**Wind-up tin astronaut robot: product brief**

**Who it is for**
- Adult collectors of 1960s-style space toys, who buy it to display and to show walking on a table.
- Sold as a collector's item, marked as unsuitable for children.

**What it is**
- A clockwork walking figure in tin: an astronaut robot with helmet, headphones, air tanks and a ray gun in the right hand.
- The arms swing as it walks. It must look like real stepping, seen from the side.

**Targets**
- Volume: 50,000 a year.
- Size without key: at most 125 mm high, 65 mm wide and 75 mm deep, also while walking.
- Mass without key: at most 100 g.
- One winding: at least 0.25 m and 15 s on a smooth, level table, without falling.
- Winding effort: 0.047 N·m at full wind.
- Life: 500 full windings.
- Use: dry rooms.

**Must fit**
- A standard 2.5 mm square clock key (No. 1), so that a lost one can be replaced. A key comes with the figure and is taken out before it walks.

**Cost**
- Factory cost of 4.50 US dollars, with key and without carton.

**Who makes it**
- We are a tin-toy press shop.
- Our colour line prints flat sheet only.
- Assembly is by hand at benches. We have no welding or soldering stations.

## Design

**What a step asks of the spring**

At the 100 g limit the figure weighs 0.98 N, and at each step one leg lifts all of it. With a crank throw of 2 mm the peak lifting torque is 0.98 × 2 = 2 N·mm, before friction. The other load is the hand: 47 N·mm at the key.

**Stepping, and standing on one foot**

Hidden rollers under sliding feet would be the easy way to stay upright, but the feet would never leave the table, and the brief wants real steps. So the legs hang on two cranks set half a turn apart, and one foot rises up to 4 mm above the other.

The figure must then stand on either foot alone, though each sole's inner edge is 6.25 mm from the centre plane. Each sole gets two flat prongs that reach 4.8 mm past that plane. The gun, about 2 g and 18 mm off centre, shifts the balance by only 0.5 mm. The prongs of the two feet cross, but only while one foot is well above the other, and more than 2 mm stays between them.

Each leg runs up into the torso as a flat bar. It turns on its crank and slides by a fork on a cross shaft at the shoulder, 36.9 mm higher. The sole is 32.1 mm below the crank, so the foot travels 2 × (36.9 + 32.1) / 36.9 = 3.7 mm each way. A double step covers 15 mm.

**Getting 0.25 m out of one winding**

That distance needs 17 crank turns. Cranks directly on the winding arbor would give only as many double steps as the spring has turns. One gear pair of 39 to 9 teeth makes each spring turn into 4.3 double steps. I expect 4.5 useful turns from the spring, so 19 double steps and 0.28 m, to be tested.

The spring is hard strip, 4.5 × 0.2 mm and 707 mm long. At 1,400 MPa it gives 1,400 × 4.5 × 0.2² / 6 = 42 N·mm. The 4.5 mm core of the arbor sets that stress; a thinner core would strain the strip further and cost life. Fully wound, the cranks get 42 / 4.33 = 9.7 N·mm against the 2 needed for lifting. The spring loses 5.5 N·mm a turn, so after 4.5 turns they still get 4.

A 5 mm strip would give 47 N·mm, all that the hand is allowed, and the click comes on top. Its two fingers press with about 1.4 N each, 4 mm from the axis. With 0.35 for slope and friction they take 2 × 1.4 × 4 × 0.35 = 4 N·mm, and the narrower strip leaves 5.

**Keeping it from running away**

That surplus would race the legs. I estimate that from about 120 rpm at the cranks the steps rock the figure over. A fan is the simple brake, but a 10 mm vane at 200 rpm moves at 0.2 m/s, where air hardly resists. It would need more gearing.

Instead a second pair, 27 to 9, drives a six-pointed star that rocks a steel pallet. The pallet's 12 mm bob weighs 0.9 g and sits 22 mm from the staff, which gives about 430 g·mm² of inertia. I expect about 64 rpm at the cranks in mid-run, less as the spring weakens, and about 19 s of walking, to be confirmed on first samples.

**Fitting it across 65 mm**

From the centre outwards lie the motor plate (outer face at 5.9 mm), the leg bar (6.6 to 7.0), the leg (to 14.3), the torso's flank (19.8) and the arm plate (22.8 to 23.2). The arm shells end at 28.6 mm, so the figure is 57 mm wide.

The arbor lies crosswise too, and its square ends just inside a 7 mm hole in the right flank. The key passes through a window in the moving leg bar, with slightly under 0.2 mm to spare at the closest point.

The gun decides the depth. Held level it would reach about 76 mm at the front of the arm's swing. It points steeply up instead, and the figure stays within 67 mm.

**Arms that need no drive of their own**

A pin in each arm, 7.6 mm from the shoulder, works in a slot of the leg bar that slants at 39°. The leg's 2 mm of lift moves the pin 2 × sin 39° = 1.3 mm, which swings the arm about 10° each way. Separate cranks for the arms would add pieces and width.

**Sheet that is printed before it is formed**

Colour goes on flat sheet, so the skin is 0.25 mm tinned DC01 steel, printed, then drawn or folded. Drawn pieces need rounded edges and a mouth open to the punch, so torso, helmet and gun are split into halves. One half slips 0.7 mm into the other at the torso and helmet, and 0.5 mm at the gun.

Screws would need bosses and add cost, and welding is not available. Tabs bent through slots cost only a little sheet, so they hold nearly everything. Cut edges stay unhemmed, but sheet this thin can cut an adult too, and the legs are held while winding. Every edge within a hand's reach, the key's included, must be deburred before assembly, which adds bench work, and checked for sharpness on the first samples.

At 50,000 a year press tools and moulds pay. To save tools, the inner leg, outer leg, sole and foot cap are each one shape that serves left and right. Soles, inner legs and arm plates are 0.4 mm thick.

**Clockwork at toy cost**

Two 0.5 mm steel plates carry all shafts in plain holes, with a drop of oil. Ball bearings would add cost for loads of a few newtons. The four gear-train holes are pierced at one stroke, to 0.07 mm in position.

Material follows tooth load. The main wheel carries 42 / 7.8 = 5.4 N and is 0.8 mm brass. Its pinion is hobbed on the headed steel crankshaft. The second wheel sees 2 N at most and is moulded in acetal; the star, its pinion and its spindle are one nylon moulding. The cranks are brass discs on squares, held between steel cheeks.

A spring steel click with two fingers lets the arbor wind without turning the train. A drawn cup holds the spring's outer end and keeps the coils off the wheels. No catalogue parts are bought in, and there is no wiring.

**Building from the motor outwards**

The spring goes into its cup, and cup, main wheel and click go on the arbor. The motor's four shafts stand in one plate while the other is laid on and the tabs are bent. The shoulder shaft follows, then the legs, then the arms, riveted and closed on the bench.

The torso's back is tabbed to the motor, and the tanks cover those tabs. The front swings shut over flanges on the arm hubs, which keeps the arms on. The crotch plate and headphones come last. There is no service opening: tabs stand only a few bendings, and reopening them marks the print.

**Check against the brief**

- **Height, 125 mm:** met, 111 mm at the top of a step.
- **Width, 65 mm:** met, 57 mm.
- **Depth, 75 mm:** met, about 67 mm at the front of the swing.
- **Mass, 100 g:** estimated at 72 to 79 g; to be weighed.
- **Distance and time:** 0.28 m and 19 s expected; to be tested.
- **Walking without falling:** to be tested. The feet are rigid and tilt 3° in mid-stride, so the pace is critical; if it rocks over, the pallet needs a heavier bob.
- **Winding effort, 0.047 N·m:** to be tested; by calculation the spring takes 42 N·mm and the click about 4, together 46 of the 47 allowed. Friction between the coils and the strip's thickness tolerance must still be added, and the strip made narrower if the total passes 47.
- **500 windings:** to be tested; 1,400 MPa is high. It must first be compared with the strip's fatigue strength, and the arbor's core thickened if that is lower.
- **Clock key:** a key comes with the figure, and the arbor's square is 2.5 mm. That a bought key fits isn't shown: its shank must be under 5.2 mm thick to pass the leg bar's window. No. 1 keys on sale must be measured, and the window enlarged if theirs are thicker.
- **Dry rooms:** met; three of the steel shafts are only oiled, so damp would rust them.
- **50,000 a year, flat printing, no welding:** met by pressed, headed and moulded pieces with tabs.
- **Cost, 4.50 dollars:** not costed. Tabs, shared leg pieces, plain bearings and moulded wheels serve it, but piece prices and bench time must be added up before release.
- **Marked as unsuitable for children:** not in the model yet; the warning has to be added to the print or the carton.

Two weak spots stay open. No lever stops the motor, so the user holds the legs while winding; the buyer must be asked whether that will do or a stop lever is wanted. Nothing limits the winding either, so a strong hand can overload the spring; a winding stop or a slipping outer end has to be added.

design.py (build123d, millimetres) builds the pieces and their assembly, and ends with product, the parts list, where each made piece names the folder of its shop programs. Its other words: bodies: what moves as one, the first standing still; joins: how the copies of a body hold; joints: a tree, each at 0 in the pose drawn; loops: pins that close a linkage; couples: gears, screws, belts and cables; followers: pushed along until they touch; springs: their two ends; order: each copy with the way it comes from, and how far; show: about six seconds of the product at work; along: threaded on before the wire is fixed; beside: lies by the product; pushed: stays until it is moved on; bends: pressed aside as the other moves; yearly: how many are made in a year; spec: the ratings, loads, sizes and flows of such a product; turn: leaves its place by turning; drives: what moves each axis; balances: it walks, flies, swims or balances; tolerances: datums, sizes and fits that matter, by piece. Part 1 of 2:

FILE: design.py
"""Wind-up tin astronaut: a clockwork walker of drawn tinplate shells, held together by tabs."""
import math
from functools import cache
from typing import NamedTuple

from build123d import *


# The robot faces -y and its left is +x. Heights count from the winding arbor.
# Drawn shells are built with their mouth toward -Z; motor pieces with Z along their shaft.

# Stock
TIN = 0.25
STRIP = 0.4  # soles, inner legs, arm plates and spring cup
HEAVY = 0.8  # main wheel, cranks, arm levers and key
PLATE = 0.5  # motor plates
TAB_R, TAB_NOSE, TAB_FOLD = 0.15, 1.2, 2  # a tab that is bent over: inside radius, and its length in a slot or laid flat
NEST = TIN + 0.03  # a back half is so much smaller than the front half that it slips into
LAP = 0.7  # and goes in so far
SKIRT = 7  # a draw runs on so far past its rim
PLAY = 0.1  # at pins and beside tabs
END_PLAY = 0.15  # at each end of a shaft
PIVOT_PLAY = 0.05  # in the seats of arbor, main wheel and crankshaft
LEAD_IN = 0.3

# Torso
TORSO_HALF, TORSO_TOP, TORSO_BOTTOM, TORSO_DEEP = 19.8, 34.8, -15.2, 15.6
EDGE_DEEP, EDGE_SIDE, EDGE_TOP, EDGE_BOTTOM = 7, 8, 5, 7
COLLAR_HALF, SHOULDER_SLOPE = 11, 13
COLLAR_CORNER, SHOULDER_CORNER, HIP_CORNER = 5, 4, 4.2
KEY_HOLE, SLEEVE_HOLE = 7, 5.8
LEG_OPENING = (29.6, 9)  # across, and to each side of the seam
HIP_TAB_AT, HIP_TAB_W, HIP_TAB_RUN, HIP_NOTCH = -7.5, 3.2, 0.6, (1.7, 3.3)  # the round notch behind the tab's slit: width, and reach from the seam
CLASP_AT, CLASP_W, CLASP_L, CLASP_TAB_W, CLASP_TAB_L, CLASP_NOTCH = 14.2, 5, 3.6, 3, 5.5, 1.5
# The window for the arm's pin and lever, ahead of and below the shoulder; its rear part, open to the seam, lies behind the arm
ARM_WINDOW = [(-1.5, 2.1), (10.4, 1), (9.6, -3.2), (7.3, -6.8), (3, -8.7), (-1.5, -8.7)]
CROTCH_HALF, CROTCH_BRIM, CROTCH_END, CROTCH_TAB_W = 5.7, 6.6, 12.6, 2.8
CROTCH_FLOOR, CROTCH_TOP, CROTCH_REAR, CROTCH_RIB = -16, -14.1, 0.33, 1.1
CROTCH_ROOT = CROTCH_END + 0.2  # of the tabs that hold the crotch plate

# Helmet and headphones
HEAD_AT, BALL_R, DOME_R, DOME_TURN, NECK_R = 49.6, 16, 14.5, 50, 10.5
NECK_FLARE, NECK_TAB_W, NECK_SLOT = 4.5, 8, (8.1, 1.25)
NECK_DRAWN = 22  # from the middle of the ball; the closed end is trimmed off
# Sections of the helmet's front: out from the seam, half width, above, below, fullness
FACE_ROWS = [(0, BALL_R, BALL_R, BALL_R, 2), (2.1, 15.75, 15.75, 15.8, 2), (4.2, 15.2, 15, 15.35, 2), (6.4, 14.6, 13.7, 14.5, 2.05),
             (8.5, 13.9, 12.2, 13.1, 2.1), (10.6, 12.9, 10.4, 11.1, 2.25), (12.7, 11.8, 8.4, 8.4, 2.5)]
VISOR_R, VISOR_RISE, VISOR_INSET = 1, 0.65, 1.3
CROWN_TAB_W, CROWN_TAB_RUN = 2.6, 1.5
CUP_R, CUP_AT, CUP_TAB_W = 5.1, 15.3, 3
CUP_TAB = (0.6, (45, TAB_R), 1.6)  # tucked under the skin by a blade through the open side of its slot
CUP_PROFILE = [(CUP_R, 1.5, 1.2), (4, 1.85, 0.3), (3.6, 2.4, 0.8), (2.4, 2.9, 0.5)]  # shoulder, step, dome and flat top: radius, height, round
EAR_SLOT = (1.4, 4)
BAND_R, BAND_RISE, BAND_W, BAND_EDGE, BAND_DEEP = 17.3, 0.6, 4.8, 1.3, 1.35
CUP_OPEN = Vector(21, 0, 3.7)  # as pressed, the cups stand out level from the ends of the band

# Tank pack
TANK_AT, TANK_W, TANK_H, TANK_TOP, TANK_BOTTOM = 6.3, 8.8, 5.6, 28.7, -10.1
TANK_WEB_H, TANK_WEB_TOP = 4.6, 27
TANK_FOOT, TANK_BLEND = (10.4, 5.6, 6.3), 1.2
TANK_ROUND, WEB_ROUND, TANK_FOOT_ROUND, BRIDGE_ROUND = (3.1, 2.9), (2, 1.6), (2.6, 2.3), (2, 1.9)  # corner in plan, edge
TANK_SIDE_TAB_AT, TANK_SIDE_TAB_W, TANK_TOP_TAB_W = 9.7, 3, 2.4

# Clockwork: module 0.4, 39:9 and 27:9. Of 5.7 turns of the key, 4.5 can lift the figure: 19 double steps, 0.28 m in 19 s
MODULE, SHIFT, BACKLASH = 0.4, 0.4, 0.1
MAIN_TEETH, CRANK_TEETH, SECOND_TEETH, ESCAPE_TEETH = 39, 9, 27, 9
MESH_SET = 0.04  # the holes stand so much closer, as the teeth push the pivots apart in their play
CRANK_AT = MESH_SET - MODULE * (MAIN_TEETH + CRANK_TEETH) / 2
ESCAPE_AT = Vector(MESH_SET - MODULE * (SECOND_TEETH + ESCAPE_TEETH) / 2, CRANK_AT)
MOTOR_HALF = 5.4  # inside the plates
MOTOR_OUT, MOTOR_SEAT = MOTOR_HALF + PLATE, MOTOR_HALF - END_PLAY
MOTOR_FRONT, MOTOR_REAR, MOTOR_TOP, MOTOR_BOTTOM = -13.7, 11, 16, -14
MAST_HALF, MAST_ROOT, MOTOR_CHAMFER = 3.5, (-1.4, 7), (5, 3)  # the mast carries the shoulder shaft; lower corners, front and rear
MAST_BOSS = 3.6  # an emboss round the shaft, on which the leg's fork slides
PILLARS = [(-1, 0.5), (-1, 12), (1, -7), (1, 12)]  # front or rear, height
PILLAR_W, PILLAR_TAB_W, PLATE_R, COVER_RIM = 4.4, 2.4, 0.25, 1.1
MOUNT_AT, MOUNT_W, MOUNT_TAB_W = 2.5, 12, 3  # the lugs that carry the torso
MOUNT_FACE = TORSO_DEEP - NEST - TIN
MOUNT_KNEE = MOUNT_FACE + TIN - PLATE_R
SQUARE, ARBOR_END = 2.5, -19  # takes a 2.5 mm square key (clock key No. 1)
ARBOR_D, ARBOR_CORE, ARBOR_SLOT = 3.2, 4.5, 0.6  # the spring winds down on the core
MAIN_AT, MAIN_T = -1.55, HEAVY
# The strip is 707 long. Tight on the core it has gained SPRING_FLEX of curvature all along: 0.68% of strain, 1400 MPa, 42 N mm
SPRING_T, SPRING_W, SPRING_FLEX = 0.2, 4.5, 0.068
SPRING_FIRST, SPRING_BEND, SPRING_HOOK, SPRING_EDGE = 2.75, 0.8, 3, 0.03  # the strip has round edges
SPRING_OPEN, SPRING_PACKED, SPRING_PITCH = 4, 29, 0.24  # run down: half turns that stand free, and those that pack against the cup
SPRING_AT = MOTOR_SEAT - SPRING_W
SPRING_START = Vector(0.3 - ARBOR_CORE / 2, 0)
ARBOR_SLOT_AT = SPRING_AT - END_PLAY
BARREL_R, BARREL_RISE, BARREL_EDGE = 9.2, 1, 0.7  # the spring cup stands high of the arbor, clear of the crankshaft
BARREL_H = SPRING_W + END_PLAY + PLAY + STRIP
BARREL_TABS, BARREL_TAB_W, BARREL_TAB_R = (10, 90, 170), 2.4, 0.2  # the first backs the edge that takes the hook
HOOK_SLOT = (-2.1, -0.28)  # its edges, from the middle of the cup
CLICK_T, CLICK_IN, CLICK_W, CLICK_ROOT, CLICK_KNEE, CLICK_TIP = 0.2, 3.3, 1.3, -3.9, -0.65, 2.6
CLICK_RISE, CLICK_PRESET = 13, 2  # the fingers bear on the edges of the windows
CLICK_AT = MAIN_AT - END_PLAY - CLICK_T
RATCHET_WINDOWS, WINDOW_IN, WINDOW_OUT = 6, 3, 5.4  # the outer wall lies beyond the circle of the fingers' tips
BUSH_D, BUSH_PIVOT, BUSH_SQUARE, BUSH_STAKE = 5.4, 4.6, SQUARE - 0.05, (1.4, 0.25, 0.4)  # the stake's width, height and length
SHAFT_D, SHAFT_SQUARE, SHAFT_STAKE, SHAFT_PLAY = 2.2, 1.6, (1, 0.25, 0.3), 0.2  # the play is at each end
KNURL_D, WHEEL_BORE, BORE_LEAD = 2.34, 2.28, 0.15
PINION_AT, PINION_W = -2.1, 1.5  # cut on the crankshaft; its side is the stop for the second wheel
SECOND_AT, SECOND_W, HUB_D = -5, 1, 4.4
SECOND_HUB = PINION_AT - SECOND_AT - SECOND_W
KNURL = (SECOND_AT + BORE_LEAD, PINION_AT - BORE_LEAD)
STAR_AT, STAR_W, STAR_TEETH, STAR_TIP, STAR_ROOT = -3.45, 1.2, 6, 4.9, 2.75  # its flanks push 33 degrees or more off the pallet's dead line
PIVOT_D, PIVOT_END, SPINDLE_D, ROOT_R = 1.3, MOTOR_SEAT + 1, 1.9, 0.3
PALLET_WAY, PALLET_FAR, PALLET_SPAN, NOSE_FAR, NOSE_R = 115, 6.5, 90, 4.55, 0.4
PALLET_T, PALLET_BORE, PALLET_KNURL, BOB_D, BOB_FAR, BOB_WAY = 1, 2, 2.08, 12, 22, 68
PALLET_AT = ESCAPE_AT + Vector(PALLET_FAR, 0).rotate(Axis.Z, PALLET_WAY)
PALLET_X = STAR_AT + (STAR_W - PALLET_T) / 2
THROW, CRANK_D, CRANK_SQUARE, KEEPER_D, KEEPER_THROW = 2, 7.6, SHAFT_SQUARE + PIVOT_PLAY, 9, 1.5

# Key: it is pulled out before the figure walks
KEY_SOCKET, KEY_SHANK, KEY_SLIT, KEY_ROOT = SQUARE + PLAY, 24, 1, 8
KEY_LOBE, KEY_EYE, KEY_LOBE_OUT = 11, 3.5, 7.5

# Legs and feet: heights count from the crank pin, but the shoulder's from the winding arbor
SHOULDER_AT = 27.3
LEG_IN, LEG_OUT, LEG_DEEP, LEG_TOP, SOLE_AT = 6.6, 14.3, 10.7, -2.2, -32.1
GUIDE = math.hypot(SHOULDER_AT - CRANK_AT, THROW)
SWING = math.degrees(math.atan2(THROW, SHOULDER_AT - CRANK_AT))
WING_HALF, FORK_HALF, FORK_OVER, ARBOR_WINDOW, PIN_SLOT = 9.4, 3.8, 1.4, (9.3, 8.3), 3.6  # the bar in the torso
WING_FROM, WING_SPAN = -13, (-8, -5)  # from the shoulder
CRANK_SEAT = MOTOR_OUT + SHAFT_PLAY
KEEPER_AT = CRANK_SEAT + STRIP + HEAVY
FLANGE_UPPER, FLANGE_LOWER, FLANGE_STEP = 3.7, 4.2, -19.6
LEG_R, LEG_TAB_AT, LEG_TAB_W, LEG_TAB_R = 0.6, -9.4, 2.6, 0.2
LEG_FLAT = LEG_DEEP / 2 + NEST - TIN - STRIP  # half the flat of the inner leg's web
LEG_FOOT = SOLE_AT + STRIP
LEG_LUG_AT, LEG_LUG_W = 8.6, 1.6  # the inner leg's lugs in the sole
SOLE_TAB_AT, SOLE_TAB_W = 11.6, 2.4
FOOT_AT, FOOT_W, FOOT_L, FOOT_H, FOOT_CORNER, FOOT_EDGE, SOLE_RIM = 15.2, 17.2, 35.4, 6.6, 3.2, 2, 0.35
FOOT_TABS = [(1, 10.5, 3.5), (-1, 13.45, 2)]  # outer or inner side, place, width
PRONG_AT, PRONG_W, PRONG_TIP, PRONG_DIP = 10.3, 3.6, -4.8, 1.5
HEEL = FOOT_TABS[1][1] + FOOT_TABS[1][2] / 2  # in mid-stride it stands on the tabs at one heel and the other toe
ARBOR_HEIGHT = -CRANK_AT + (TIN - SOLE_AT) * math.cos(math.radians(SWING)) + HEEL * math.sin(math.radians(SWING))

# Arms: X runs from the shoulder to the fist
ARM_AT, KINK_AT, TOE_IN, KINK_R = 23.2, 11, 5.5, 1
LEFT_HANG = 39.5
RIGHT_HANG = 45.5
# Sections of the sleeve: x, y, heading, half width, depth
ARM_ROWS = [(0, 0, 15, 6.7, 4.3), (3.2, 0.85, 15, 6.65, 4.3), (6.4, 1.7, 15, 6.5, 4.2), (9.6, 2.55, 15, 6.35, 4.1), (12.8, 3.4, 14, 6.2, 4),
            (16, 4.1, 10, 6, 3.85), (19.3, 4.5, 3, 5.7, 3.75), (22.6, 4.4, -6, 5.2, 3.7), (25.8, 3.8, -11, 4.7, 3.6),
            (29, 3.1, -13, 4.3, 3.55), (32.2, 2.35, -13, 4, 3.45), (35.4, 1.6, -13, 3.7, 3.4), (38.6, 0.85, -13, 3.4, 3.3)]
ELBOW_ROW, ELBOW_BEAD = 6, 0.65  # a bead runs across the sleeve between this row and the next
GLOVE_AT, GLOVE_R = Vector(41.7, 0.2), 4.9
GLOVE_NOTCHES, GLOVE_NOTCH = (39.6, 43), (1.2, 1.5)  # in the right glove, each side of the tongue that bears on the gun
ARM_TABS, ARM_TAB_W = [(4, -1), (4, 1), (9, -1), (8, 1)], 2.6  # row, edge
SHOULDER_D, SLEEVE_D = 2, 5
SLEEVE_SPIGOT, SPIGOT_HOLE, SLEEVE_HEAD = 3.3, 3.25, (4.2, 0.4)  # both spigots are knurled, to carry the arm's torque
LEVER_HUB, LEVER_END = 5.3, 3.6
LEVER_AT = LEG_IN + STRIP + PLAY + SLEEVE_HEAD[1]
SLEEVE_FLANGE = (7, 0.8)  # the torso's halves close over it and keep the arm on
FLANGE_AT = TORSO_HALF - NEST - TIN - 0.35
SLEEVE_L, SLEEVE_NECK = ARM_AT - STRIP - LEVER_AT - HEAVY, ARM_AT - STRIP - FLANGE_AT
PIN_D, PIN_FAR, PIN_ANGLE = 1.5, 7.6, 39  # the leg's lift swings the arm 10 each way
PIN_COLLAR, PIN_HEAD, PIN_TIP = (2.6, 0.5), (2.3, 0.4), 5.3
SHOULDER_HALF = ARM_AT + 4.8  # the shaft ends just inside the arms' shells

# Gun: X runs from the butt to the muzzle
GUN_ANGLE, GUN_GRIP, GUN_OUT, GUN_LAP = 105, 18.5, 0.9, 0.5  # it lies GUN_OUT beyond the middle of the glove
WAIST_R, MUZZLE_HOLE = 2.8, 3.2
BARREL = [(9, WAIST_R), (23.6, WAIST_R), (24.3, 3.35), (26, 3.35), (26.8, 2.7), (33.8, 2.4), (36.6, 3.3), (38, 3.3)]
STOCK_BUTT, STOCK_NECK, STOCK_L, STOCK_H = 4.4, 3.2, 12.5, 2.9
BUTT_CORNER, STOCK_CORNER, STOCK_EDGE, BARREL_ROUND = 2.2, 1.6, 1.4, 0.7
GUN_TABS, GUN_TAB_W = (6.5, 30.5), 2.2
STRAP_ROOT, STRAP_W, STRAP_EYE = 7.2, 9.2, 1.2
STRAP_WAY = 90 - GUN_ANGLE  # square to the gun, as seen on the left arm
GUN_SINK = WAIST_R - NEST  # the gun's axis under the glove's rim

BASE, HANGING = (Align.CENTER, Align.CENTER, Align.MIN), (Align.CENTER, Align.CENTER, Align.MAX)


def way(angle):
    return Vector(1, 0).rotate(Axis.Z, angle)


def along(place, direction):
    return (place * Pos(direction)).position - place.position


def block(x, y, z):
    """A box between two values on each axis."""
    return Solid.make_box(x[1] - x[0], y[1] - y[0], z[1] - z[0], Plane((x[0], y[0], z[0])))


@cache
def rounded(corners, radius):
    """A polygon with round corners; a corner may bring a radius of its own."""
    with BuildSketch() as outline:
        points = [c[:2] for c in corners]
        clockwise = sum(a[0] * b[1] - a[1] * b[0] for a, b in zip(points, points[1:] + points[:1])) < 0
        Polygon(*(points[::-1] if clockwise else points), align=None)
        for corner in corners:
            if r := corner[2] if len(corner) > 2 else radius:
                fillet(outline.vertices().sort_by_distance((*corner[:2], 0))[0], r)
    return outline.face()


def blended(first, second, radius):
    """Two forms that stand on one plane, joined with a round in the crease between them."""
    with BuildPart() as part:
        add([first, second])
        floor = part.part.bounding_box().min.Z
        fillet([e for e in new_edges(first, second, combined=part.part) if e.bounding_box().max.Z > floor + 0.1], radius)
    return part.part


def both_sides(corners):
    """Corners of the right half, and their mirror image."""
    return (*corners, *((-c[0], *c[1:]) for c in corners[::-1]))


# ---------------------------------------------------------------- Tabs, trims and folds

class Tab(NamedTuple):
    """A tab on a shell. moves: lengths, and bends as (degrees toward inward, inside radius). radius: of a curved wall."""
    at: Vector
    inward: Vector
    width: float
    moves: tuple
    radius: float = 0
    heading: Vector = Vector(0, 0, -1)
    t: float = TIN

    @property
    def plane(self):
        return Plane(self.at, x_dir=self.heading, z_dir=Vector(self.heading).cross(Vector(self.inward)))


class Cut(NamedTuple):
    """A hole or notch that is punched after the draw: its outline on the next two axes, and its span along the axis."""
    axis: str
    outline: Face
    span: tuple

    @property
    def punch(self):
        plane = {"X": Plane.YZ, "Y": Plane.ZX, "Z": Plane.XY}[self.axis].offset(self.span[0])
        return Solid.extrude(plane * self.outline, plane.z_dir * (self.span[1] - self.span[0]))


def slot(u, v, size, radius=0.2):
    du, dv = size[0] / 2, size[1] / 2
    return rounded(((u - du, v - dv), (u + du, v - dv), (u + du, v + dv), (u - du, v + dv)), radius)


def unbent(moves, t=TIN):
    return sum(math.radians(abs(m[0])) * (m[1] + t / 2) if isinstance(m, tuple) else m for m in moves)


def band(moves, t=TIN):
    """The section of a bent strip that starts at the origin along X, and the middle of its end."""
    at, angle, sides = Vector(0, 0), 0, ([], [])
    for move in moves:
        if isinstance(move, tuple):
            turn, reach = move[0], math.copysign(move[1] + t / 2, move[0])
            centre = at + way(angle + 90) * reach
            for edges, side in zip(sides, (t / 2, -t / 2)):
                edges.append(Edge.make_three_point_arc(*(centre + way(angle + turn * k / 2 - 90) * (reach - side) for k in range(3))))
            angle += turn
            at = centre + way(angle - 90) * reach
        else:
            for edges, side in zip(sides, (t / 2, -t / 2)):
                edges.append(Edge.make_line(at + way(angle + 90) * side, at + way(angle + 90) * side + way(angle) * move))
            at += way(angle) * move
    ends = [Edge.make_line(sides[0][k] @ end, sides[1][k] @ end) for k, end in ((0, 0), (-1, 1))]
    return Face(Wire(sides[0] + sides[1] + ends)), at


def tip_radius(tab):
    return min(0.45 * tab.width, 0.9 * tab.moves[-1])


def bent_tab(tab, start=0):
    """The tab as it stands when it is set, from start on."""
    section, end = band(tab.moves, tab.t)
    plane = tab.plane.shift_origin(tab.plane.origin + tab.plane.x_dir * start)
    with BuildPart() as part:
        if tab.radius:
            axis, arc = Axis(plane.origin + plane.y_dir * tab.radius, plane.x_dir), math.degrees(tab.width / tab.radius)
            revolve((plane * section).rotate(axis, -arc / 2), axis, arc)
        else:
            extrude(plane * section, amount=tab.width / 2, both=True)
            tips = [plane.from_local_coords((end.X, end.Y, s * tab.width / 2)) for s in (1, -1)]
            fillet([min(part.edges(), key=lambda e: (e.center() - tip).length) for tip in tips], tip_radius(tab))
    return part.part


def tab_land(tab, shut):
    """What the trim leaves standing for a tab: all of it, or as far as its first bend."""
    whole = not shut or len(tab.moves) == 1
    length, half = unbent(tab.moves, tab.t) if whole else tab.moves[0], tab.width / 2
    r = tip_radius(tab) if whole and not tab.radius else 0
    plane = Plane(tab.at, x_dir=tab.heading, z_dir=tab.inward).offset(-0.8)
    return Solid.extrude(plane * rounded(((0, -half, 0), (length, -half), (length, half), (0, half, 0)), r), plane.z_dir * 1.6)


def trim(scrap, tabs, shut):
    """All that the trimming edge takes off a drawn shell."""
    with BuildPart() as part:
        add(scrap)
        if tabs:
            add([tab_land(tab, shut) for tab in tabs], mode=Mode.SUBTRACT)
    return part.part


def shell(outside, inside, scrap, tabs=(), cuts=(), shut=True):
    """A drawn shell: formed, trimmed, pierced, and with its tabs bent over."""
    with BuildPart() as part:
        add(outside)
        add(inside, mode=Mode.SUBTRACT)
        add(trim(scrap, tabs, shut), mode=Mode.SUBTRACT)
        for cut in cuts:
            add(cut.punch, mode=Mode.SUBTRACT)
        for tab in tabs:
            if shut and len(tab.moves) > 1:
                add(bent_tab(tab._replace(moves=tab.moves[1:]), tab.moves[0]))
    return part.part


def below(rim, half=60):
    return block((-half, half), (-half, half), (-SKIRT - 2, rim))


def notch(axis, at, width, depth, span):
    """A round-ended notch in the rim of a wall, punched along X or Y."""
    with BuildSketch() as outline:
        middle = depth - (SKIRT + width) / 2
        with Locations((at, middle) if axis == "X" else (middle, at)):
            SlotOverall(SKIRT + width, width, rotation=90 * (axis == "X"))
    return Cut(axis, outline.face(), span)


class Fold(NamedTuple):
    """A bend in a flat blank: the middle of its line, the way to the side that moves, its length, degrees up, inside radius."""
    at: Vector
    toward: float
    length: float
    angle: float
    radius: float


def allowance(angle, radius, t):
    k = 0.38 if radius <= t else 0.43 if radius <= 3 * t else 0.5
    return math.radians(abs(angle)) * (radius + k * t)


def folded(flat, t, folds):
    """The blank, t thick on Z = 0, with its folds made: the outermost come first."""
    part = Solid.extrude(flat, (0, 0, t))
    for fold in folds:
        zone, ahead = allowance(fold.angle, fold.radius, t), way(fold.toward)
        frame = Plane(Vector(fold.at) - ahead * zone / 2, x_dir=ahead, z_dir=(0, 0, 1))
        knife = frame * block((0, zone), (-fold.length / 2, fold.length / 2), (-0.01, t + 0.01))
        axis = Axis(frame.from_local_coords((0, 0, t + fold.radius if fold.angle > 0 else -fold.radius)), frame.y_dir * -math.copysign(1, fold.angle))
        pieces = list(part.cut(knife).solids())
        bends = []
        for strip in part.intersect(knife).solids():
            near, *_, far = strip.faces().sort_by(Axis(frame.origin, ahead))
            bends.append(Solid.revolve(near, abs(fold.angle), axis))
            for k, piece in enumerate(pieces):
                if piece.is_inside(far.center() + ahead * 0.01):
                    pieces[k] = piece.translate(-ahead * zone).rotate(axis, abs(fold.angle))
        part = pieces[0].fuse(*pieces[1:], *bends, tol=1e-5).clean()
    with BuildPart() as sheet:
        add(part)
    return sheet.part


# ---------------------------------------------------------------- Torso

@cache
def torso_form(wall):
    """The drawn tray, wall inside the front half's skin. Y is up."""
    def section(turn):
        sin, cos = math.sin(math.radians(turn)), math.cos(math.radians(turn))
        inset = lambda edge: edge - (edge - wall) * cos
        half, top, slope = TORSO_HALF - inset(EDGE_SIDE), TORSO_TOP - inset(EDGE_TOP), math.radians(SHOULDER_SLOPE)
        collar = COLLAR_HALF - wall * cos * math.tan(slope / 2) - 0.65 * EDGE_SIDE * (1 - cos)
        corners = ((half, TORSO_BOTTOM + inset(EDGE_BOTTOM), HIP_CORNER - wall * cos),
                   (half, top - (half - collar) * math.tan(slope), SHOULDER_CORNER - wall * cos),
                   (collar, top, COLLAR_CORNER - wall * cos))
        return Plane.XY.offset(TORSO_DEEP - EDGE_DEEP + (EDGE_DEEP - wall) * sin) * rounded(both_sides(corners), 0)

    with BuildPart() as form:
        loft([section(turn) for turn in range(0, 91, 10)])
        extrude(section(0), amount=TORSO_DEEP - EDGE_DEEP + SKIRT + wall, dir=(0, 0, -1))
    return form.part


def shoulder_top(side, wall):
    """The middle of a sloping shoulder, wall under the skin, and the way into the torso."""
    inward = Vector(-side * math.sin(math.radians(SHOULDER_SLOPE)), -math.cos(math.radians(SHOULDER_SLOPE)))
    return Vector(side * CLASP_AT, TORSO_TOP - (CLASP_AT - COLLAR_HALF) * math.tan(math.radians(SHOULDER_SLOPE))) + inward * wall, inward


def crotch_tab(inset):
    """Lanced out of the torso's bottom; it goes down through the crotch plate's notch and round under it."""
    wall, root, r = inset + TIN / 2, CROTCH_ROOT, 0.4
    turn = math.asin((root - TORSO_DEEP + EDGE_DEEP) / (EDGE_DEEP - wall))
    at = Vector(0, TORSO_BOTTOM + EDGE_BOTTOM - (EDGE_BOTTOM - wall) * math.cos(turn), root)
    lean = math.atan2((EDGE_BOTTOM - wall) * math.sin(turn), (EDGE_DEEP - wall) * math.cos(turn))
    heading, outward = Vector(0, -math.sin(lean), -math.cos(lean)), Vector(0, -math.cos(lean), math.sin(lean))
    drop = at.Y - (r + TIN / 2) * math.cos(lean) - CROTCH_FLOOR - TAB_R
    return Tab(at - heading * 0.2, outward, CROTCH_TAB_W, (0.2, (90 - math.degrees(lean), r), drop, (-90, TAB_R), TAB_NOSE), heading=heading)


def torso_notches(inset, shut):
    """The openings for legs, sleeves, levers and key. The key is on the robot's right."""
    floor, flanks, half = (TORSO_BOTTOM - 1, TORSO_BOTTOM + 4), (-TORSO_HALF - 1, TORSO_HALF + 1), CROTCH_TAB_W / 2
    cuts = [Cut("Y", slot(LEG_OPENING[1] - 6, 0, (12, LEG_OPENING[0])), floor)]
    for x, width in [(0, CROTCH_TAB_W + 0.8)] if shut else [(-half - 0.2, 0.4), (half + 0.2, 0.4)]:
        cuts.append(Cut("Y", slot(CROTCH_ROOT - 4, x, (8, width), 0), floor))
    if not inset:
        cuts.append(Cut("X", rounded(tuple((SHOULDER_AT + up, ahead) for ahead, up in ARM_WINDOW), 0.8), flanks))
    return cuts + [notch("X", 0, KEY_HOLE, KEY_HOLE / 2, (0, flanks[1]) if inset else (flanks[0], 0)), notch("X", SHOULDER_AT, SLEEVE_HOLE, SLEEVE_HOLE / 2, flanks)]


def neck_slot(radius):
    return Cut("Y", slot(radius + 0.05 - NECK_SLOT[1] / 2, 0, NECK_SLOT[::-1]), (TORSO_TOP - 3, TORSO_TOP + 1))


def torso_front_tabs():
    hips = [Tab(Vector(s * (TORSO_HALF - TIN / 2), HIP_TAB_AT), Vector(-s, 0), HIP_TAB_W, (HIP_TAB_RUN, (120, TAB_R), TAB_NOSE)) for s in (1, -1)]
    tops = [shoulder_top(s, TIN / 2) for s in (1, -1)]
    return hips + [Tab(at + Vector(0, 0, CLASP_NOTCH), inward, CLASP_TAB_W, (CLASP_TAB_L,)) for at, inward in tops]


def torso_front_holes():
    return [neck_slot(NECK_R + LAP)]


def torso_front_notches(shut):
    """A slit on each side of the shoulder tabs makes room for the clasps."""
    lean, cuts = math.cos(math.radians(SHOULDER_SLOPE)), torso_notches(0, shut)
    near, far = (CLASP_TAB_W - PLAY) / 2 * lean, (CLASP_W / 2 + PLAY) * lean
    for x in (side * CLASP_AT + end * (near + far) / 2 for side in (1, -1) for end in (1, -1)):
        cuts.append(Cut("Y", slot(CLASP_NOTCH - 4, x, (8, far - near), 0), (TORSO_TOP - 3, TORSO_TOP + 1)))
    return cuts


def make_torso_front(shut=True):
    with BuildPart() as part:
        add(shell(torso_form(0), torso_form(TIN), below(0), torso_front_tabs(), torso_front_notches(shut) + torso_front_holes(), shut))
        if shut:
            add(bent_tab(crotch_tab(0)))
    return part.part


def clasp(side, shut):
    """A round lug that stands up from the back's shoulder, takes the front's tab in its eye and is knocked forward."""
    at, inward = shoulder_top(side, NEST + TIN / 2)
    moves = ((-90, TAB_R), 0.3, (78, TAB_R), CLASP_L)
    return bent_tab(Tab(at - Vector(0, 0, LAP), inward, CLASP_W, moves if shut else (moves[0], unbent(moves[1:]))))


def clasp_eye(side):
    at, inward = shoulder_top(side, 0)
    across, half = inward.cross(Vector(0, 0, 1)), (CLASP_TAB_W + PLAY) / 2
    corners = [at + across * u + inward * v for u, v in ((-half, -0.5), (half, -0.5), (half, 0.8), (-half, 0.8))]
    return Cut("Z", rounded(tuple((c.X, c.Y) for c in corners), 0.15), (-LAP - 0.9, -LAP))


def torso_back_holes():
    face, flanks, (width, reach) = (TORSO_DEEP - 2, TORSO_DEEP + 1), (-TORSO_HALF - 1, TORSO_HALF + 1), HIP_NOTCH
    near, far = HIP_TAB_RUN - 0.15, HIP_TAB_RUN + 0.7
    hip = both_sides(((HIP_TAB_W / 2 + 0.3, near), (HIP_TAB_W / 2 + 0.3, far), (width / 2, far), (width / 2, reach, 0.8)))
    cuts = [neck_slot(NECK_R - NEST - LAP), Cut("X", Pos(HIP_TAB_AT, 0) * rounded(hip, 0.2), flanks)]
    for side in (1, -1):
        cuts.append(Cut("Z", slot(side * (MOTOR_OUT - 0.15), MOUNT_AT, (PLATE + PLATE_R + 0.05, MOUNT_TAB_W + PLAY), 0.13), face))
        cuts.append(clasp_eye(side))
    for tab in tank_tabs():
        middle = tab.at + tab.inward * (TIN / 2 + TAB_R - 0.45)
        cuts.append(Cut("Z", slot(middle.X, middle.Y, (0.9, tab.width + 0.7) if tab.inward.X else (tab.width + 0.7, 0.9)), face))
    return cuts


def make_torso_back(shut=True):
    with BuildPart() as part:
        add(shell(torso_form(NEST), torso_form(NEST + TIN), below(-LAP)))
        add([clasp(side, shut) for side in (1, -1)])
        for cut in torso_notches(NEST, shut) + torso_back_holes():
            add(cut.punch, mode=Mode.SUBTRACT)
        if shut:
            add(bent_tab(crotch_tab(NEST)))
    return part.part


def crotch_plate_flat():
    """The cover between the legs: a shallow tray with a notch at each end. The rear end is higher, as it bears on the back half."""
    zone = allowance(90, TIN, TIN)
    end, side = CROTCH_END - 2 * TIN, CROTCH_HALF - 2 * TIN
    rise = CROTCH_TOP - CROTCH_FLOOR - 2 * TIN
    with BuildSketch() as flat:
        knee = end + zone + 0.1
        add(rounded(both_sides(((CROTCH_BRIM, -end - zone - rise), (CROTCH_HALF, -knee), (CROTCH_HALF, knee), (CROTCH_BRIM, end + zone + rise + CROTCH_REAR))), 0.3))
        RectangleRounded(2 * (side + zone + CROTCH_RIB), 2 * LEG_OPENING[1] - 1, 0.4)
        with Locations([(x * (side + 0.7), y * (LEG_OPENING[1] - 0.2)) for x in (1, -1) for y in (1, -1)]):
            RectangleRounded(2, 0.6, 0.2, mode=Mode.SUBTRACT)
        with Locations((0, end + 2.1), (0, -end - 2.1)):
            RectangleRounded(CROTCH_TAB_W + PLAY, 4.4, 0.13, mode=Mode.SUBTRACT)
    folds = [Fold(way(a) * (end + zone / 2), a, 2 * CROTCH_HALF + 1, 90, TIN) for a in (90, 270)]
    return flat.face(), TIN, folds + [Fold(way(a) * (side + zone / 2), a, 2 * LEG_OPENING[1] - 0.4, 90, TIN) for a in (0, 180)]


def make_crotch_plate():
    return folded(*crotch_plate_flat())


@cache
def tank_form(wall):
    """Two bottles, the web between them, and a swollen foot under each."""
    def bar(x, y, width, height, corner, edge):
        with BuildPart() as part:
            with BuildSketch(Plane.XY.offset(-SKIRT - wall)):
                with Locations((x, (y[0] + y[1]) / 2)):
                    RectangleRounded(width - 2 * wall, y[1] - y[0] - 2 * wall, corner - wall)
            extrude(amount=SKIRT + height)
            fillet(part.faces().sort_by(Axis.Z)[-1].edges(), edge - wall)
        return part.part

    def twins(y, width, height, corner, edge):
        return bar(TANK_AT, y, width, height, corner, edge) + bar(-TANK_AT, y, width, height, corner, edge)

    foot_w, foot_l, foot_h = TANK_FOOT
    web = bar(0, (TANK_BOTTOM + 2, TANK_WEB_TOP), 2 * TANK_AT, TANK_WEB_H, *WEB_ROUND)
    bottles = blended(web, twins((TANK_BOTTOM + 1.5, TANK_TOP), TANK_W, TANK_H, *TANK_ROUND), TANK_BLEND + wall)
    bridge = bar(0, (TANK_BOTTOM + 0.6, TANK_BOTTOM + foot_l - 0.4), 2 * TANK_AT, foot_h - 0.6, *BRIDGE_ROUND)
    feet = blended(bridge, twins((TANK_BOTTOM, TANK_BOTTOM + foot_l), foot_w, foot_h, *TANK_FOOT_ROUND), TANK_BLEND + wall)
    return blended(bottles, feet, TANK_BLEND / 2 + wall)


def tank_tabs():
    moves = (TIN - TAB_R, (90, TAB_R), TAB_FOLD)
    tops = [Tab(Vector(s * TANK_AT, TANK_TOP - TIN / 2), Vector(0, -1), TANK_TOP_TAB_W, moves) for s in (1, -1)]
    return tops + [Tab(Vector(s * (TANK_AT + TANK_W / 2 - TIN / 2), TANK_SIDE_TAB_AT), Vector(-s, 0), TANK_SIDE_TAB_W, moves) for s in (1, -1)]


def make_tank_pack(shut=True):
    return shell(tank_form(0), tank_form(TIN), below(0), tank_tabs(), (), shut)


# ---------------------------------------------------------------- Head

def oval(half_w, above, under, fullness, z):
    turns = [2 * math.pi * k / 32 for k in range(32)]
    reach = [(abs(math.cos(t)) ** fullness + abs(math.sin(t)) ** fullness) ** (-1 / fullness) for t in turns]
    points = [(half_w * r * math.sin(t), (above if math.cos(t) > 0 else under) * r * math.cos(t), z) for t, r in zip(turns, reach)]
    return Wire([Edge.make_spline(points, periodic=True, parameters=list(range(33)))])


def with_neck(ball, wall):
    """Half a ball with half a flared neck under it, and the skirt of the draw."""
    with BuildPart() as neck:
        with BuildSketch():
            add(rounded(((0, -BALL_R / 3), (NECK_R - wall, -BALL_R / 3), (NECK_R - wall, wall - NECK_DRAWN, 3 - wall), (0, wall - NECK_DRAWN)), 0))
        revolve(axis=Axis.Y, revolution_arc=-180)
    with BuildPart() as form:
        add(blended(ball, neck.part, NECK_FLARE + wall))
        extrude(form.faces().sort_by(Axis.Z)[0], amount=SKIRT + wall)
    return form.part


@cache
def face_form(wall):
    """The helmet's front: round at the seam, running out to the flat of the visor with its raised rim."""
    sections, last = [], len(FACE_ROWS) - 1
    for k, (z, *halves, fullness) in enumerate(FACE_ROWS):
        before, after, back = FACE_ROWS[max(k - 1, 0)], FACE_ROWS[min(k + 1, last)], wall * (k == last)
        slopes = [(before[i] - after[i]) / (after[0] - before[0]) * (k > 0) for i in (1, 2, 3)]
        sections.append(oval(*(half - wall * math.hypot(1, slope) + back * slope for half, slope in zip(halves, slopes)), fullness, z - back))
    z, *halves, fullness = FACE_ROWS[last]
    rim = oval(*(half - VISOR_INSET for half in halves), fullness, z + VISOR_RISE - VISOR_R)
    with BuildPart() as face:
        add(Solid.make_loft(sections))
        with BuildSketch(Plane(rim @ 0, x_dir=(0, 0, -1), z_dir=rim % 0)):
            Circle(VISOR_R - wall)
        sweep(path=rim)
    return with_neck(face.part, wall)


@cache
def dome_form(wall):
    """The helmet's back: a slightly flattened half ball."""
    with BuildPart() as dome:
        with BuildSketch(Plane.XZ):
            with BuildLine():
                side = CenterArc((BALL_R - DOME_R, 0), DOME_R - wall, 0, DOME_TURN)
                crown = JernArc(side @ 1, side % 1, (side @ 1).X / math.cos(math.radians(DOME_TURN)), 90 - DOME_TURN)
                Polyline(crown @ 1, (0, 0), side @ 0)
            make_face()
        revolve(axis=Axis.Z)
    return with_neck(dome.part, wall)


def helmet_scrap(inset):
    neck = TORSO_TOP - HEAD_AT
    with BuildPart() as scrap:
        add(below(0 if inset else -LAP))
        add(block((-30, 30), (-30, neck - inset), (-2, 14)))
        if inset:
            add(block((-30, 30), (-30, neck), (-2, LAP + PLAY)))
    return scrap.part


def helmet_tabs(inset):
    radius = NECK_R - inset - TIN / 2
    moves = (TIN - TAB_R + (0.1 if inset else 0.35), (90, TAB_R), TAB_FOLD)
    neck = Tab(Vector(0, TORSO_TOP - HEAD_AT - inset, radius), Vector(0, 0, -1), NECK_TAB_W, moves, radius, Vector(0, -1))
    crown = Tab(Vector(0, BALL_R - TIN / 2, -LAP), Vector(0, -1), CROWN_TAB_W, (CROWN_TAB_RUN, (110, TAB_R), TAB_NOSE))
    return [neck] if inset else [neck, crown]


def ear_slot():
    """Its inner edge is curved like the cup's tab, which hooks under it."""
    edge = CUP_R - TIN - 0.02
    with BuildSketch() as outline:
        with Locations((0, edge)):
            Rectangle(EAR_SLOT[1], 2 * EAR_SLOT[0])
        Circle(edge, mode=Mode.SUBTRACT)
        fillet(outline.vertices(), 0.2)
    return outline.face()


def helmet_cuts(inset):
    ears = Cut("X", ear_slot(), (-BALL_R - 1, BALL_R + 1))
    crown = Cut("Y", slot(LAP + CROWN_TAB_RUN + 0.3, 0, (0.9, CROWN_TAB_W + 0.2)), (BALL_R - 2, BALL_R + 1))
    return [ears, crown] if inset else [ears]


def make_helmet_front(shut=True):
    return shell(face_form(0), face_form(TIN), helmet_scrap(0), helmet_tabs(0), helmet_cuts(0), shut)


def make_helmet_back(shut=True):
    return shell(dome_form(NEST), dome_form(NEST + TIN), helmet_scrap(NEST), helmet_tabs(NEST), helmet_cuts(NEST), shut)


@cache
def cup_form(wall):
    """A stepped dome with a flat top."""
    with BuildSketch(Plane.XZ) as section:
        add(rounded(both_sides(((CUP_R, -CUP_R, 0), *CUP_PROFILE)), 0))
        if wall:
            offset(amount=-wall)
            with Locations((0, -CUP_R - wall)):
                Rectangle(2 * (CUP_R - wall), 1, align=(Align.CENTER, Align.MIN))
        split(bisect_by=Plane.YZ)
    with BuildPart() as form:
        revolve(section.sketch, Axis.Z)
    return form.part


def cup_places(shut):
    """On the helmet's sides, or standing out as they leave the press."""
    return [Rot(0, 0, a) * (Pos(CUP_AT, 0, 0) * Rot(0, 90, 0) if shut else Pos(CUP_OPEN)) * Rot(0, 0, 45) for a in (0, 180)]


def cup_tabs(shut):
    radius = CUP_R - TIN / 2
    return [Tab((place * Pos(way(a) * radius)).position, along(place, -way(a)), CUP_TAB_W, CUP_TAB, radius, along(place, Vector(0, 0, -1)))
            for place in cup_places(shut) for a in (45, 225)]


@cache
def phones_form(wall, shut):
    """An arch over the helmet, with its edges rolled down, that runs into a cup at each end."""
    r, half = BAND_R - wall, BAND_W / 2 - wall
    with BuildPart() as form:
        with BuildSketch(Plane.XY.offset(BAND_RISE)):
            add(rounded(((0, -half, 0), (r, -half), (r, half), (0, half, 0)), BAND_EDGE - wall))
        revolve(axis=Axis((0, 0, BAND_RISE), (0, 1, 0)), revolution_arc=-180)
        extrude(form.faces().sort_by(Axis.Z)[0], amount=1 + wall)
        add([place * cup_form(wall) for place in cup_places(shut)])
    return form.part


def phones_scrap(shut):
    with BuildPart() as scrap:
        with BuildSketch(Plane.XZ):
            with Locations((0, BAND_RISE)):
                Circle(BAND_R - BAND_DEEP)
            if shut:
                Rectangle(2 * CUP_AT, 4 * BAND_R, mode=Mode.INTERSECT)
            with Locations((0, 0 if shut else CUP_OPEN.Z)):
                Rectangle(2 * CUP_AT if shut else 4 * BAND_R, BAND_R, align=(Align.CENTER, Align.MAX))
        extrude(amount=2 * CUP_R, both=True)
    return scrap.part


def make_headband(shut=True):
    """Band and cups in one pressing. It is laid on the helmet, and the cups are folded down, with their tabs in its slots."""
    return shell(phones_form(0, shut), phones_form(TIN, shut), phones_scrap(shut), cup_tabs(shut), (), shut)


# ---------------------------------------------------------------- Arms and gun

def arm_edge(row, edge, wall=0):
    """A point on the arm's front (-1) or rear (1) edge."""
    x, y, heading, half, _ = ARM_ROWS[row]
    return Vector(x, y) + way(heading + 90) * edge * (half - wall)


def sleeve_rows():
    """The rows, with one more between each two at the elbow; the middle one is the crest of the bead."""
    rows = list(ARM_ROWS)
    for k in (ELBOW_ROW + 1, ELBOW_ROW, ELBOW_ROW - 1):
        *middle, depth = ((9 * (b + c) - a - d) / 16 for a, b, c, d in zip(*ARM_ROWS[k - 1:k + 3]))
        rows.insert(k + 1, (*middle, depth + ELBOW_BEAD * (k == ELBOW_ROW)))
    return rows


@cache
def arm_form(wall, side):
    """A dome at the shoulder, a sleeve with a bead at the elbow, and the glove. The right (-1) mirrors the left."""
    if side < 0:
        with BuildPart() as right:
            mirror(arm_form(wall, 1), Plane.XZ)
        return right.part

    def section(half, depth, arc=180):
        with BuildSketch() as outline:
            with BuildLine():
                crown = EllipticalCenterArc((0, 0), half - wall, depth - wall, start_angle=0, arc_size=arc)
                Polyline(crown @ 1, ((crown @ 1).X, -SKIRT - wall), (half - wall, -SKIRT - wall), crown @ 0)
            make_face()
        return outline.face()

    def across(x, y, heading):
        return Plane((x, y, 0), x_dir=way(heading + 90), z_dir=way(heading))

    with BuildPart() as form:
        loft([across(x, y, heading) * section(half, depth) for x, y, heading, half, depth in sleeve_rows()])
        revolve(across(*ARM_ROWS[0][:3]) * section(*ARM_ROWS[0][3:], 90), Axis.Z, 180)
        with Locations(GLOVE_AT):
            Sphere(GLOVE_R - wall)
            Cylinder(GLOVE_R - wall, SKIRT + wall, align=HANGING)
    return form.part


def arm_scrap():
    """The rim follows the arm plate, which is square to the shaft at the shoulder and toed in beyond."""
    with BuildPart() as scrap:
        with BuildSketch(Plane.XZ):
            add(rounded(((-20, -SKIRT - 2), (60, -SKIRT - 2), (60, 0), (KINK_AT, 0, KINK_R + STRIP), (-20, -(KINK_AT + 20) * math.tan(math.radians(TOE_IN)))), 0))
        extrude(amount=30, both=True)
    return scrap.part


def arm_tabs(side):
    """Four fold round the plate's edges; the glove's folds round its end, or goes into the eye of the gun strap."""
    tabs = []
    for row, edge in ARM_TABS:
        along = (arm_edge(row + 1, edge) - arm_edge(row - 1, edge)).normalized()
        inward = along.cross(Vector(0, 0, edge))
        tabs.append(Tab(arm_edge(row, edge, TIN / 2), inward, ARM_TAB_W, (STRIP - TAB_R, (90, TAB_R), TAB_FOLD)))
    radius = GLOVE_R - TIN / 2
    moves = ((STRAP_EYE - TIN / 2 if side < 0 else STRIP) - TAB_R, (90, TAB_R), TAB_FOLD - GUN_OUT * (side < 0))
    tabs.append(Tab(GLOVE_AT + way(STRAP_WAY) * radius, -way(STRAP_WAY), ARM_TAB_W, moves, radius))
    return [tab._replace(at=Vector(tab.at.X, side * tab.at.Y), inward=Vector(tab.inward.X, side * tab.inward.Y)) for tab in tabs]


def make_left_arm_shell(shut=True):
    return shell(arm_form(0, 1), arm_form(TIN, 1), arm_scrap(), arm_tabs(1), (), shut)


def glove_notches():
    return [notch("Y", x, *GLOVE_NOTCH, (GLOVE_R / 2, GLOVE_R + 1)) for x in GLOVE_NOTCHES]

def make_right_arm_shell(shut=True):
    return shell(arm_form(0, -1), arm_form(TIN, -1), arm_scrap(), arm_tabs(-1), glove_notches(), shut)


def pin_place(hang, swing):
    """Where the drive pin stands in an arm plate that hangs so far forward while its leg is swung."""
    return way(hang - PIN_ANGLE - swing) * PIN_FAR


def arm_plate_outline(gun):
    rows = range(len(ARM_ROWS))
    with BuildSketch() as flat:
        with BuildLine():
            front, rear = (Spline(*(arm_edge(k, edge) for k in rows)) for edge in (-1, 1))
            ThreePointArc(front @ 0, -way(ARM_ROWS[0][2]) * ARM_ROWS[0][3], rear @ 0)
            Line(front @ 1, rear @ 1)
        make_face()
        if not gun:
            with Locations(GLOVE_AT):
                Circle(GLOVE_R)
        for tab in arm_tabs(1)[:len(ARM_TABS) + (not gun)]:
            with Locations(Plane(tab.at + tab.inward * (TIN / 2 + TAB_R + (0.15 if tab.radius else 0.02)), x_dir=tab.inward, z_dir=(0, 0, 1)).location):
                Rectangle(2, ARM_TAB_W + PLAY, align=(Align.MAX, Align.CENTER), mode=Mode.SUBTRACT)
        Circle(SPIGOT_HOLE / 2, mode=Mode.SUBTRACT)
        with Locations(pin_place(RIGHT_HANG, -SWING) if gun else pin_place(LEFT_HANG, SWING)):
            Circle((PIN_D + PIVOT_PLAY) / 2, mode=Mode.SUBTRACT)
    return flat.face()


KINK = Fold(Vector(KINK_AT, 0), 0, 30, -TOE_IN, KINK_R)


def left_arm_plate_flat():
    return arm_plate_outline(False), STRIP, [KINK]


def right_arm_plate_flat():
    """It runs on as a strap that dips round the gun and takes the glove's tab in an eye."""
    dip, wrap = allowance(90, STRIP, STRIP), allowance(180, WAIST_R, STRIP)
    root = -WAIST_R - 2 * STRIP
    wrap_at = root + dip + GUN_SINK - 2 * STRIP
    end = wrap_at + wrap + GUN_SINK - 0.1
    frame = Plane(GLOVE_AT + way(STRAP_WAY) * GUN_OUT, x_dir=way(STRAP_WAY), z_dir=(0, 0, 1))
    strap = ((root - 1.5 - GUN_OUT, STRAP_ROOT / 2, 0), (root + dip + 0.2, STRAP_ROOT / 2, 0.3), (wrap_at - 0.2, STRAP_W / 2, 0.3), (end, STRAP_W / 2, 2))
    with BuildSketch() as flat:
        add(arm_plate_outline(True))
        with Locations(frame.location):
            with Locations((root - 0.6, 0)):
                Rectangle(10, 12, align=(Align.MIN, Align.CENTER), mode=Mode.SUBTRACT)
            add(rounded((*strap, *((x, -y, r) for x, y, r in strap[::-1])), 0))
            add(slot(wrap_at + wrap + GUN_SINK - STRAP_EYE, 0, (0.5, ARM_TAB_W + PLAY)), mode=Mode.SUBTRACT)
    with BuildSketch() as right:
        add(flat.face().mirror(Plane.XZ))
    middles = [frame.from_local_coords((x, 0, 0)) for x in (wrap_at + wrap / 2, root + dip / 2)]
    folds = [Fold(Vector(p.X, -p.Y), -STRAP_WAY, STRAP_W + 1, *bend) for p, bend in zip(middles, ((180, WAIST_R), (-90, STRIP)))]
    return right.face(), STRIP, [*folds, KINK]


def make_left_arm_plate():
    return folded(*left_arm_plate_flat())


def make_right_arm_plate():
    return folded(*right_arm_plate_flat())


def spigot_length(grip):
    """Before it is riveted, a spigot is longer by the metal of its head."""
    bore, (head_d, head_t) = SHOULDER_D + PLAY, SLEEVE_HEAD
    return grip + head_t * (head_d ** 2 - bore ** 2) / (SLEEVE_SPIGOT ** 2 - bore ** 2)


def make_shoulder_sleeve(shut=True):
    """The arm's hub: it turns on the shoulder shaft, is riveted into the arm plate and the lever, and keeps the leg's fork on."""
    with BuildPart() as part:
        Cylinder(SLEEVE_D / 2, SLEEVE_L, align=HANGING)
        with Locations((0, 0, -SLEEVE_NECK)):
            Cylinder(SLEEVE_FLANGE[0] / 2, SLEEVE_FLANGE[1], align=HANGING)
        for end, grip in ((Plane.XY, STRIP), (-Plane.XY.offset(-SLEEVE_L), HEAVY)):
            with Locations(end):
                Cylinder(SLEEVE_SPIGOT / 2, grip if shut else spigot_length(grip), align=BASE)
            if shut:
                with Locations(end.offset(grip)):
                    Cylinder(SLEEVE_HEAD[0] / 2, SLEEVE_HEAD[1], align=BASE)
        Cylinder((SHOULDER_D + PLAY) / 2, 3 * SLEEVE_L, mode=Mode.SUBTRACT)
    return part.part


def arm_lever_flat():
    """On the sleeve's inner end: it holds the pin right beside the leg's slot."""
    lean = math.degrees(math.acos((LEVER_HUB - LEVER_END) / 2 / PIN_FAR))
    hub, end = ([at + way(s * lean) * d / 2 for s in (1, -1)] for at, d in ((Vector(), LEVER_HUB), (Vector(PIN_FAR, 0), LEVER_END)))
    with BuildSketch() as flat:
        with BuildLine():
            ThreePointArc(hub[0], (-LEVER_HUB / 2, 0), hub[1])
            Line(hub[1], end[1])
            ThreePointArc(end[1], (PIN_FAR + LEVER_END / 2, 0), end[0])
            Line(end[0], hub[0])
        make_face()
        Circle(SPIGOT_HOLE / 2, mode=Mode.SUBTRACT)
        with Locations((PIN_FAR, 0)):
            Circle((PIN_D + PIVOT_PLAY) / 2, mode=Mode.SUBTRACT)
    return flat.face()


def make_arm_lever():
    with BuildPart() as part:
        extrude(arm_lever_flat(), amount=HEAVY, dir=(0, 0, 1))
    return part.part


def turned(profile):
    """A round piece from its radii along Z."""
    with BuildPart() as part:
        with BuildSketch(Plane.XZ):
            add(rounded(((0, profile[0][1]), *profile, (0, profile[-1][1])), 0))
        revolve(axis=Axis.Z)
    return part.part


def arm_pin_profile(shut):
    r, (collar_d, collar_t), (head_d, head_t) = PIN_D / 2, PIN_COLLAR, PIN_HEAD
    tip = PIN_TIP - (ARM_AT - STRIP)
    shank = ((r - 0.3, tip), (r, tip + 0.5), (r, -collar_t), (collar_d / 2, -collar_t), (collar_d / 2, 0), (r, 0))
    return shank + (((r, STRIP), (head_d / 2, STRIP), (head_d / 2, STRIP + head_t)) if shut else ((r, STRIP + head_t * (head_d / PIN_D) ** 2),))


def make_arm_pin(shut=True):
    return turned(arm_pin_profile(shut))


def shoulder_shaft_profile():
    r = SHOULDER_D / 2
    return ((r - LEAD_IN, -SHOULDER_HALF), (r, LEAD_IN - SHOULDER_HALF), (r, SHOULDER_HALF - LEAD_IN), (r - LEAD_IN, SHOULDER_HALF))


def make_shoulder_shaft():
    """Plain wire through both masts, shut in by the arms; the legs' forks slide on it."""
    return turned(shoulder_shaft_profile())


@cache
def gun_form(wall):
    """Half a gun: a flat stock, and a stepped barrel with a flared muzzle."""
    with BuildSketch(Plane.XZ) as barrel:
        add(rounded((*((x, -r) for x, r in BARREL), *BARREL[::-1]), BARREL_ROUND))
        if wall:
            offset(amount=-wall)
        split(bisect_by=Plane.XZ, keep=Keep.TOP)
    with BuildPart() as form:
        with BuildSketch():
            add(rounded(((0, -STOCK_BUTT, BUTT_CORNER), (STOCK_L, -STOCK_NECK), (STOCK_L, STOCK_NECK), (0, STOCK_BUTT, BUTT_CORNER)), STOCK_CORNER))
            if wall:
                offset(amount=-wall)
        extrude(amount=STOCK_H - wall)
        fillet(form.faces().sort_by(Axis.Z)[-1].edges(), STOCK_EDGE - wall)
        revolve(barrel.sketch, Axis.X)
        split(bisect_by=Plane.XY)
        extrude(form.faces().sort_by(Axis.Z)[0], amount=SKIRT + wall)
    return form.part


def muzzle():
    return notch("X", 0, MUZZLE_HOLE, MUZZLE_HOLE / 2, (BARREL[-1][0] - 1, BARREL[-1][0] + 1))


def gun_tabs():
    """They lie on the other half, and their noses are pushed into its slots."""
    tabs = []
    for x, (a, b) in zip(GUN_TABS, (((0, STOCK_BUTT), (STOCK_L, STOCK_NECK)), BARREL[4:6])):
        slope = (b[1] - a[1]) / (b[0] - a[0])
        for side in (1, -1):
            inward = Vector(slope, -side).normalized()
            tabs.append(Tab(Vector(x, side * (a[1] + slope * (x - a[0])), -GUN_LAP) + inward * TIN / 2, inward, GUN_TAB_W, (0.45, (100, TAB_R), TAB_NOSE)))
    return tabs


def gun_slots():
    return [Cut("Y", slot(GUN_LAP + 0.6, x, (0.7, GUN_TAB_W + 0.4), 0.15), (-6, 6)) for x in GUN_TABS]


def make_gun_inner_half(shut=True):
    return shell(gun_form(0), gun_form(TIN), below(-GUN_LAP), gun_tabs(), [muzzle()], shut)


def make_gun_outer_half():
    return shell(gun_form(NEST), gun_form(NEST + TIN), below(0), (), [muzzle(), *gun_slots()])


# ---------------------------------------------------------------- Legs and feet

def inner_leg_flat():
    """A channel that runs up into the torso: an eye for the crank, a window in which the key turns, a fork for the
    shoulder shaft and a slot for the arm's pin on either side, so that it serves as left and right."""
    zone = allowance(90, STRIP, STRIP)
    upper, lower = (LEG_FLAT + zone + flange - 2 * STRIP for flange in (FLANGE_UPPER, FLANGE_LOWER))
    top = GUIDE + WING_FROM
    side = ((lower, LEG_FOOT), (lower, FLANGE_STEP), (upper, FLANGE_STEP), (upper, top), (LEG_FLAT - 0.2, top), (LEG_FLAT - 0.2, top + 1),
            *((WING_HALF, GUIDE + z, 2) for z in WING_SPAN), (FORK_HALF, GUIDE + THROW + FORK_OVER, 1))
    with BuildSketch() as flat:
        add(rounded(both_sides(side), 0.2))
        Circle((CRANK_D + PLAY) / 2, mode=Mode.SUBTRACT)
        with Locations((0, -CRANK_AT)):
            SlotOverall(*ARBOR_WINDOW, rotation=90, mode=Mode.SUBTRACT)
        with Locations((0, GUIDE + THROW)):
            SlotCenterToCenter(4 * THROW + 0.6, SHOULDER_D + PLAY, rotation=90, mode=Mode.SUBTRACT)
        for s in (1, -1):
            with Locations(Vector(0, GUIDE) + way(s * PIN_ANGLE - 90) * (PIN_FAR + 0.1)):
                SlotCenterToCenter(PIN_SLOT, PIN_D + PLAY, rotation=s * PIN_ANGLE - 90, mode=Mode.SUBTRACT)
            add(slot(s * (LEG_DEEP / 2 - TIN - LEG_TAB_R + 0.6), LEG_TAB_AT, (1.2, LEG_TAB_W + PLAY)), mode=Mode.SUBTRACT)
            add(slot(s * (LEG_FLAT + zone + LEG_LUG_AT - LEG_IN - 2 * STRIP), LEG_FOOT, (LEG_LUG_W, 2 * STRIP + PLAY)))
    middle = (LEG_FOOT + top) / 2
    return flat.face(), STRIP, [Fold(Vector(s * (LEG_FLAT + zone / 2), middle), 90 - s * 90, top - LEG_FOOT + 0.4, 90, STRIP) for s in (1, -1)]


def make_inner_leg():
    return folded(*inner_leg_flat())


def outer_leg_flat(shut=True):
    """A channel that nests in the inner leg: two tabs go through that, and two through the sole."""
    zone, tab_zone = allowance(90, LEG_R, TIN), allowance(90, LEG_TAB_R, TIN)
    web = LEG_DEEP / 2 - TIN - LEG_R
    across = lambda x: web + zone + LEG_OUT - TIN - LEG_R - x  # where a place on the flange lies in the flat
    edge, knee = across(LEG_IN + STRIP + 0.3), across(LEG_IN + LEG_TAB_R)
    heel = LEG_FOOT - STRIP + LEG_TAB_R
    with BuildSketch() as flat:
        add(slot(0, (LEG_FOOT + LEG_TOP) / 2, (2 * edge, LEG_TOP - LEG_FOOT)))
        Circle(KEEPER_D / 2 + THROW - KEEPER_THROW + 0.2, mode=Mode.SUBTRACT)
        for s in (1, -1):
            add(slot(s * (knee + tab_zone - 0.5), LEG_TAB_AT, (5, LEG_TAB_W), 1))
            add(slot(s * across(SOLE_TAB_AT), heel - tab_zone + 0.5, (SOLE_TAB_W, 5), 1))
    folds = []
    for s in (1, -1):
        if shut:
            folds.append(Fold(Vector(s * (knee + tab_zone / 2), LEG_TAB_AT), 90 - s * 90, LEG_TAB_W + 1, -90, LEG_TAB_R))
            folds.append(Fold(Vector(s * across(SOLE_TAB_AT), heel - tab_zone / 2), 270, SOLE_TAB_W + 1, -90, LEG_TAB_R))
        folds.append(Fold(Vector(s * (web + zone / 2), (LEG_FOOT + LEG_TOP) / 2), 90 - s * 90, LEG_TOP - LEG_FOOT + 0.2, -90, LEG_R))
    return flat.face(), TIN, folds


def make_outer_leg(shut=True):
    return folded(*outer_leg_flat(shut))


@cache
def foot_form(wall):
    with BuildPart() as form:
        with BuildSketch(Plane.XY.offset(-SKIRT - wall)):
            RectangleRounded(FOOT_W - 2 * wall, FOOT_L - 2 * wall, FOOT_CORNER - wall)
        extrude(amount=SKIRT + FOOT_H)
        fillet(form.faces().sort_by(Axis.Z)[-1].edges(), FOOT_EDGE - wall)
    return form.part


def foot_bay():
    """On the inner side: the leg stands in it."""
    return Cut("Z", slot(LEG_OUT + 0.5 - FOOT_AT - 6, 0, (12, LEG_DEEP + 2 * STRIP + 0.6), 0.3), (-SKIRT, FOOT_H + 1))


def foot_tabs():
    moves = (STRIP - TAB_R, (90, TAB_R), TAB_FOLD)
    return [Tab(Vector(side * (FOOT_W - TIN) / 2, end * y), Vector(-side, 0), width, moves) for side, y, width in FOOT_TABS for end in (1, -1)]


def make_foot_cap(shut=True):
    return shell(foot_form(0), foot_form(TIN), below(0), foot_tabs(), [foot_bay()], shut)


def sole_flat():
    """Two prongs reach past the centre plane, and dip to the level of the tabs under the sole."""
    half, tip = FOOT_W / 2 + SOLE_RIM, PRONG_TIP - FOOT_AT
    with BuildSketch() as flat:
        RectangleRounded(2 * half, FOOT_L + 2 * SOLE_RIM, FOOT_CORNER + SOLE_RIM)
        for end in (1, -1):
            add(slot(tip / 2, end * PRONG_AT, (-tip, PRONG_W), 1.5))
            add(slot(SOLE_TAB_AT - FOOT_AT, end * (LEG_DEEP / 2 - 0.2), (SOLE_TAB_W + PLAY, 0.5), 0.1), mode=Mode.SUBTRACT)
            add(slot(LEG_LUG_AT - FOOT_AT, end * (LEG_FLAT + 1.5 * STRIP), (LEG_LUG_W + PLAY, STRIP + PLAY), 0.1), mode=Mode.SUBTRACT)
        for tab in foot_tabs():
            middle = tab.at + tab.inward * (TIN / 2 + TAB_R - 1)
            add(slot(middle.X, middle.Y, (2, tab.width + PLAY), 0.1), mode=Mode.SUBTRACT)
    return flat.face(), STRIP, [Fold(Vector(-half - 1, 0), 180, FOOT_L, -PRONG_DIP, 3)]


def make_sole():
    return folded(*sole_flat())


# ---------------------------------------------------------------- Clockwork (X is toward the back, Y up)

def pillar_y(end):
    """The outer face of a front or rear pillar."""
    return MOTOR_REAR if end > 0 else MOTOR_FRONT


PLATE_ZONE = allowance(90, PLATE_R, PLATE)


PIVOTS = (Vector(0, 0), Vector(0, CRANK_AT), ESCAPE_AT, PALLET_AT)
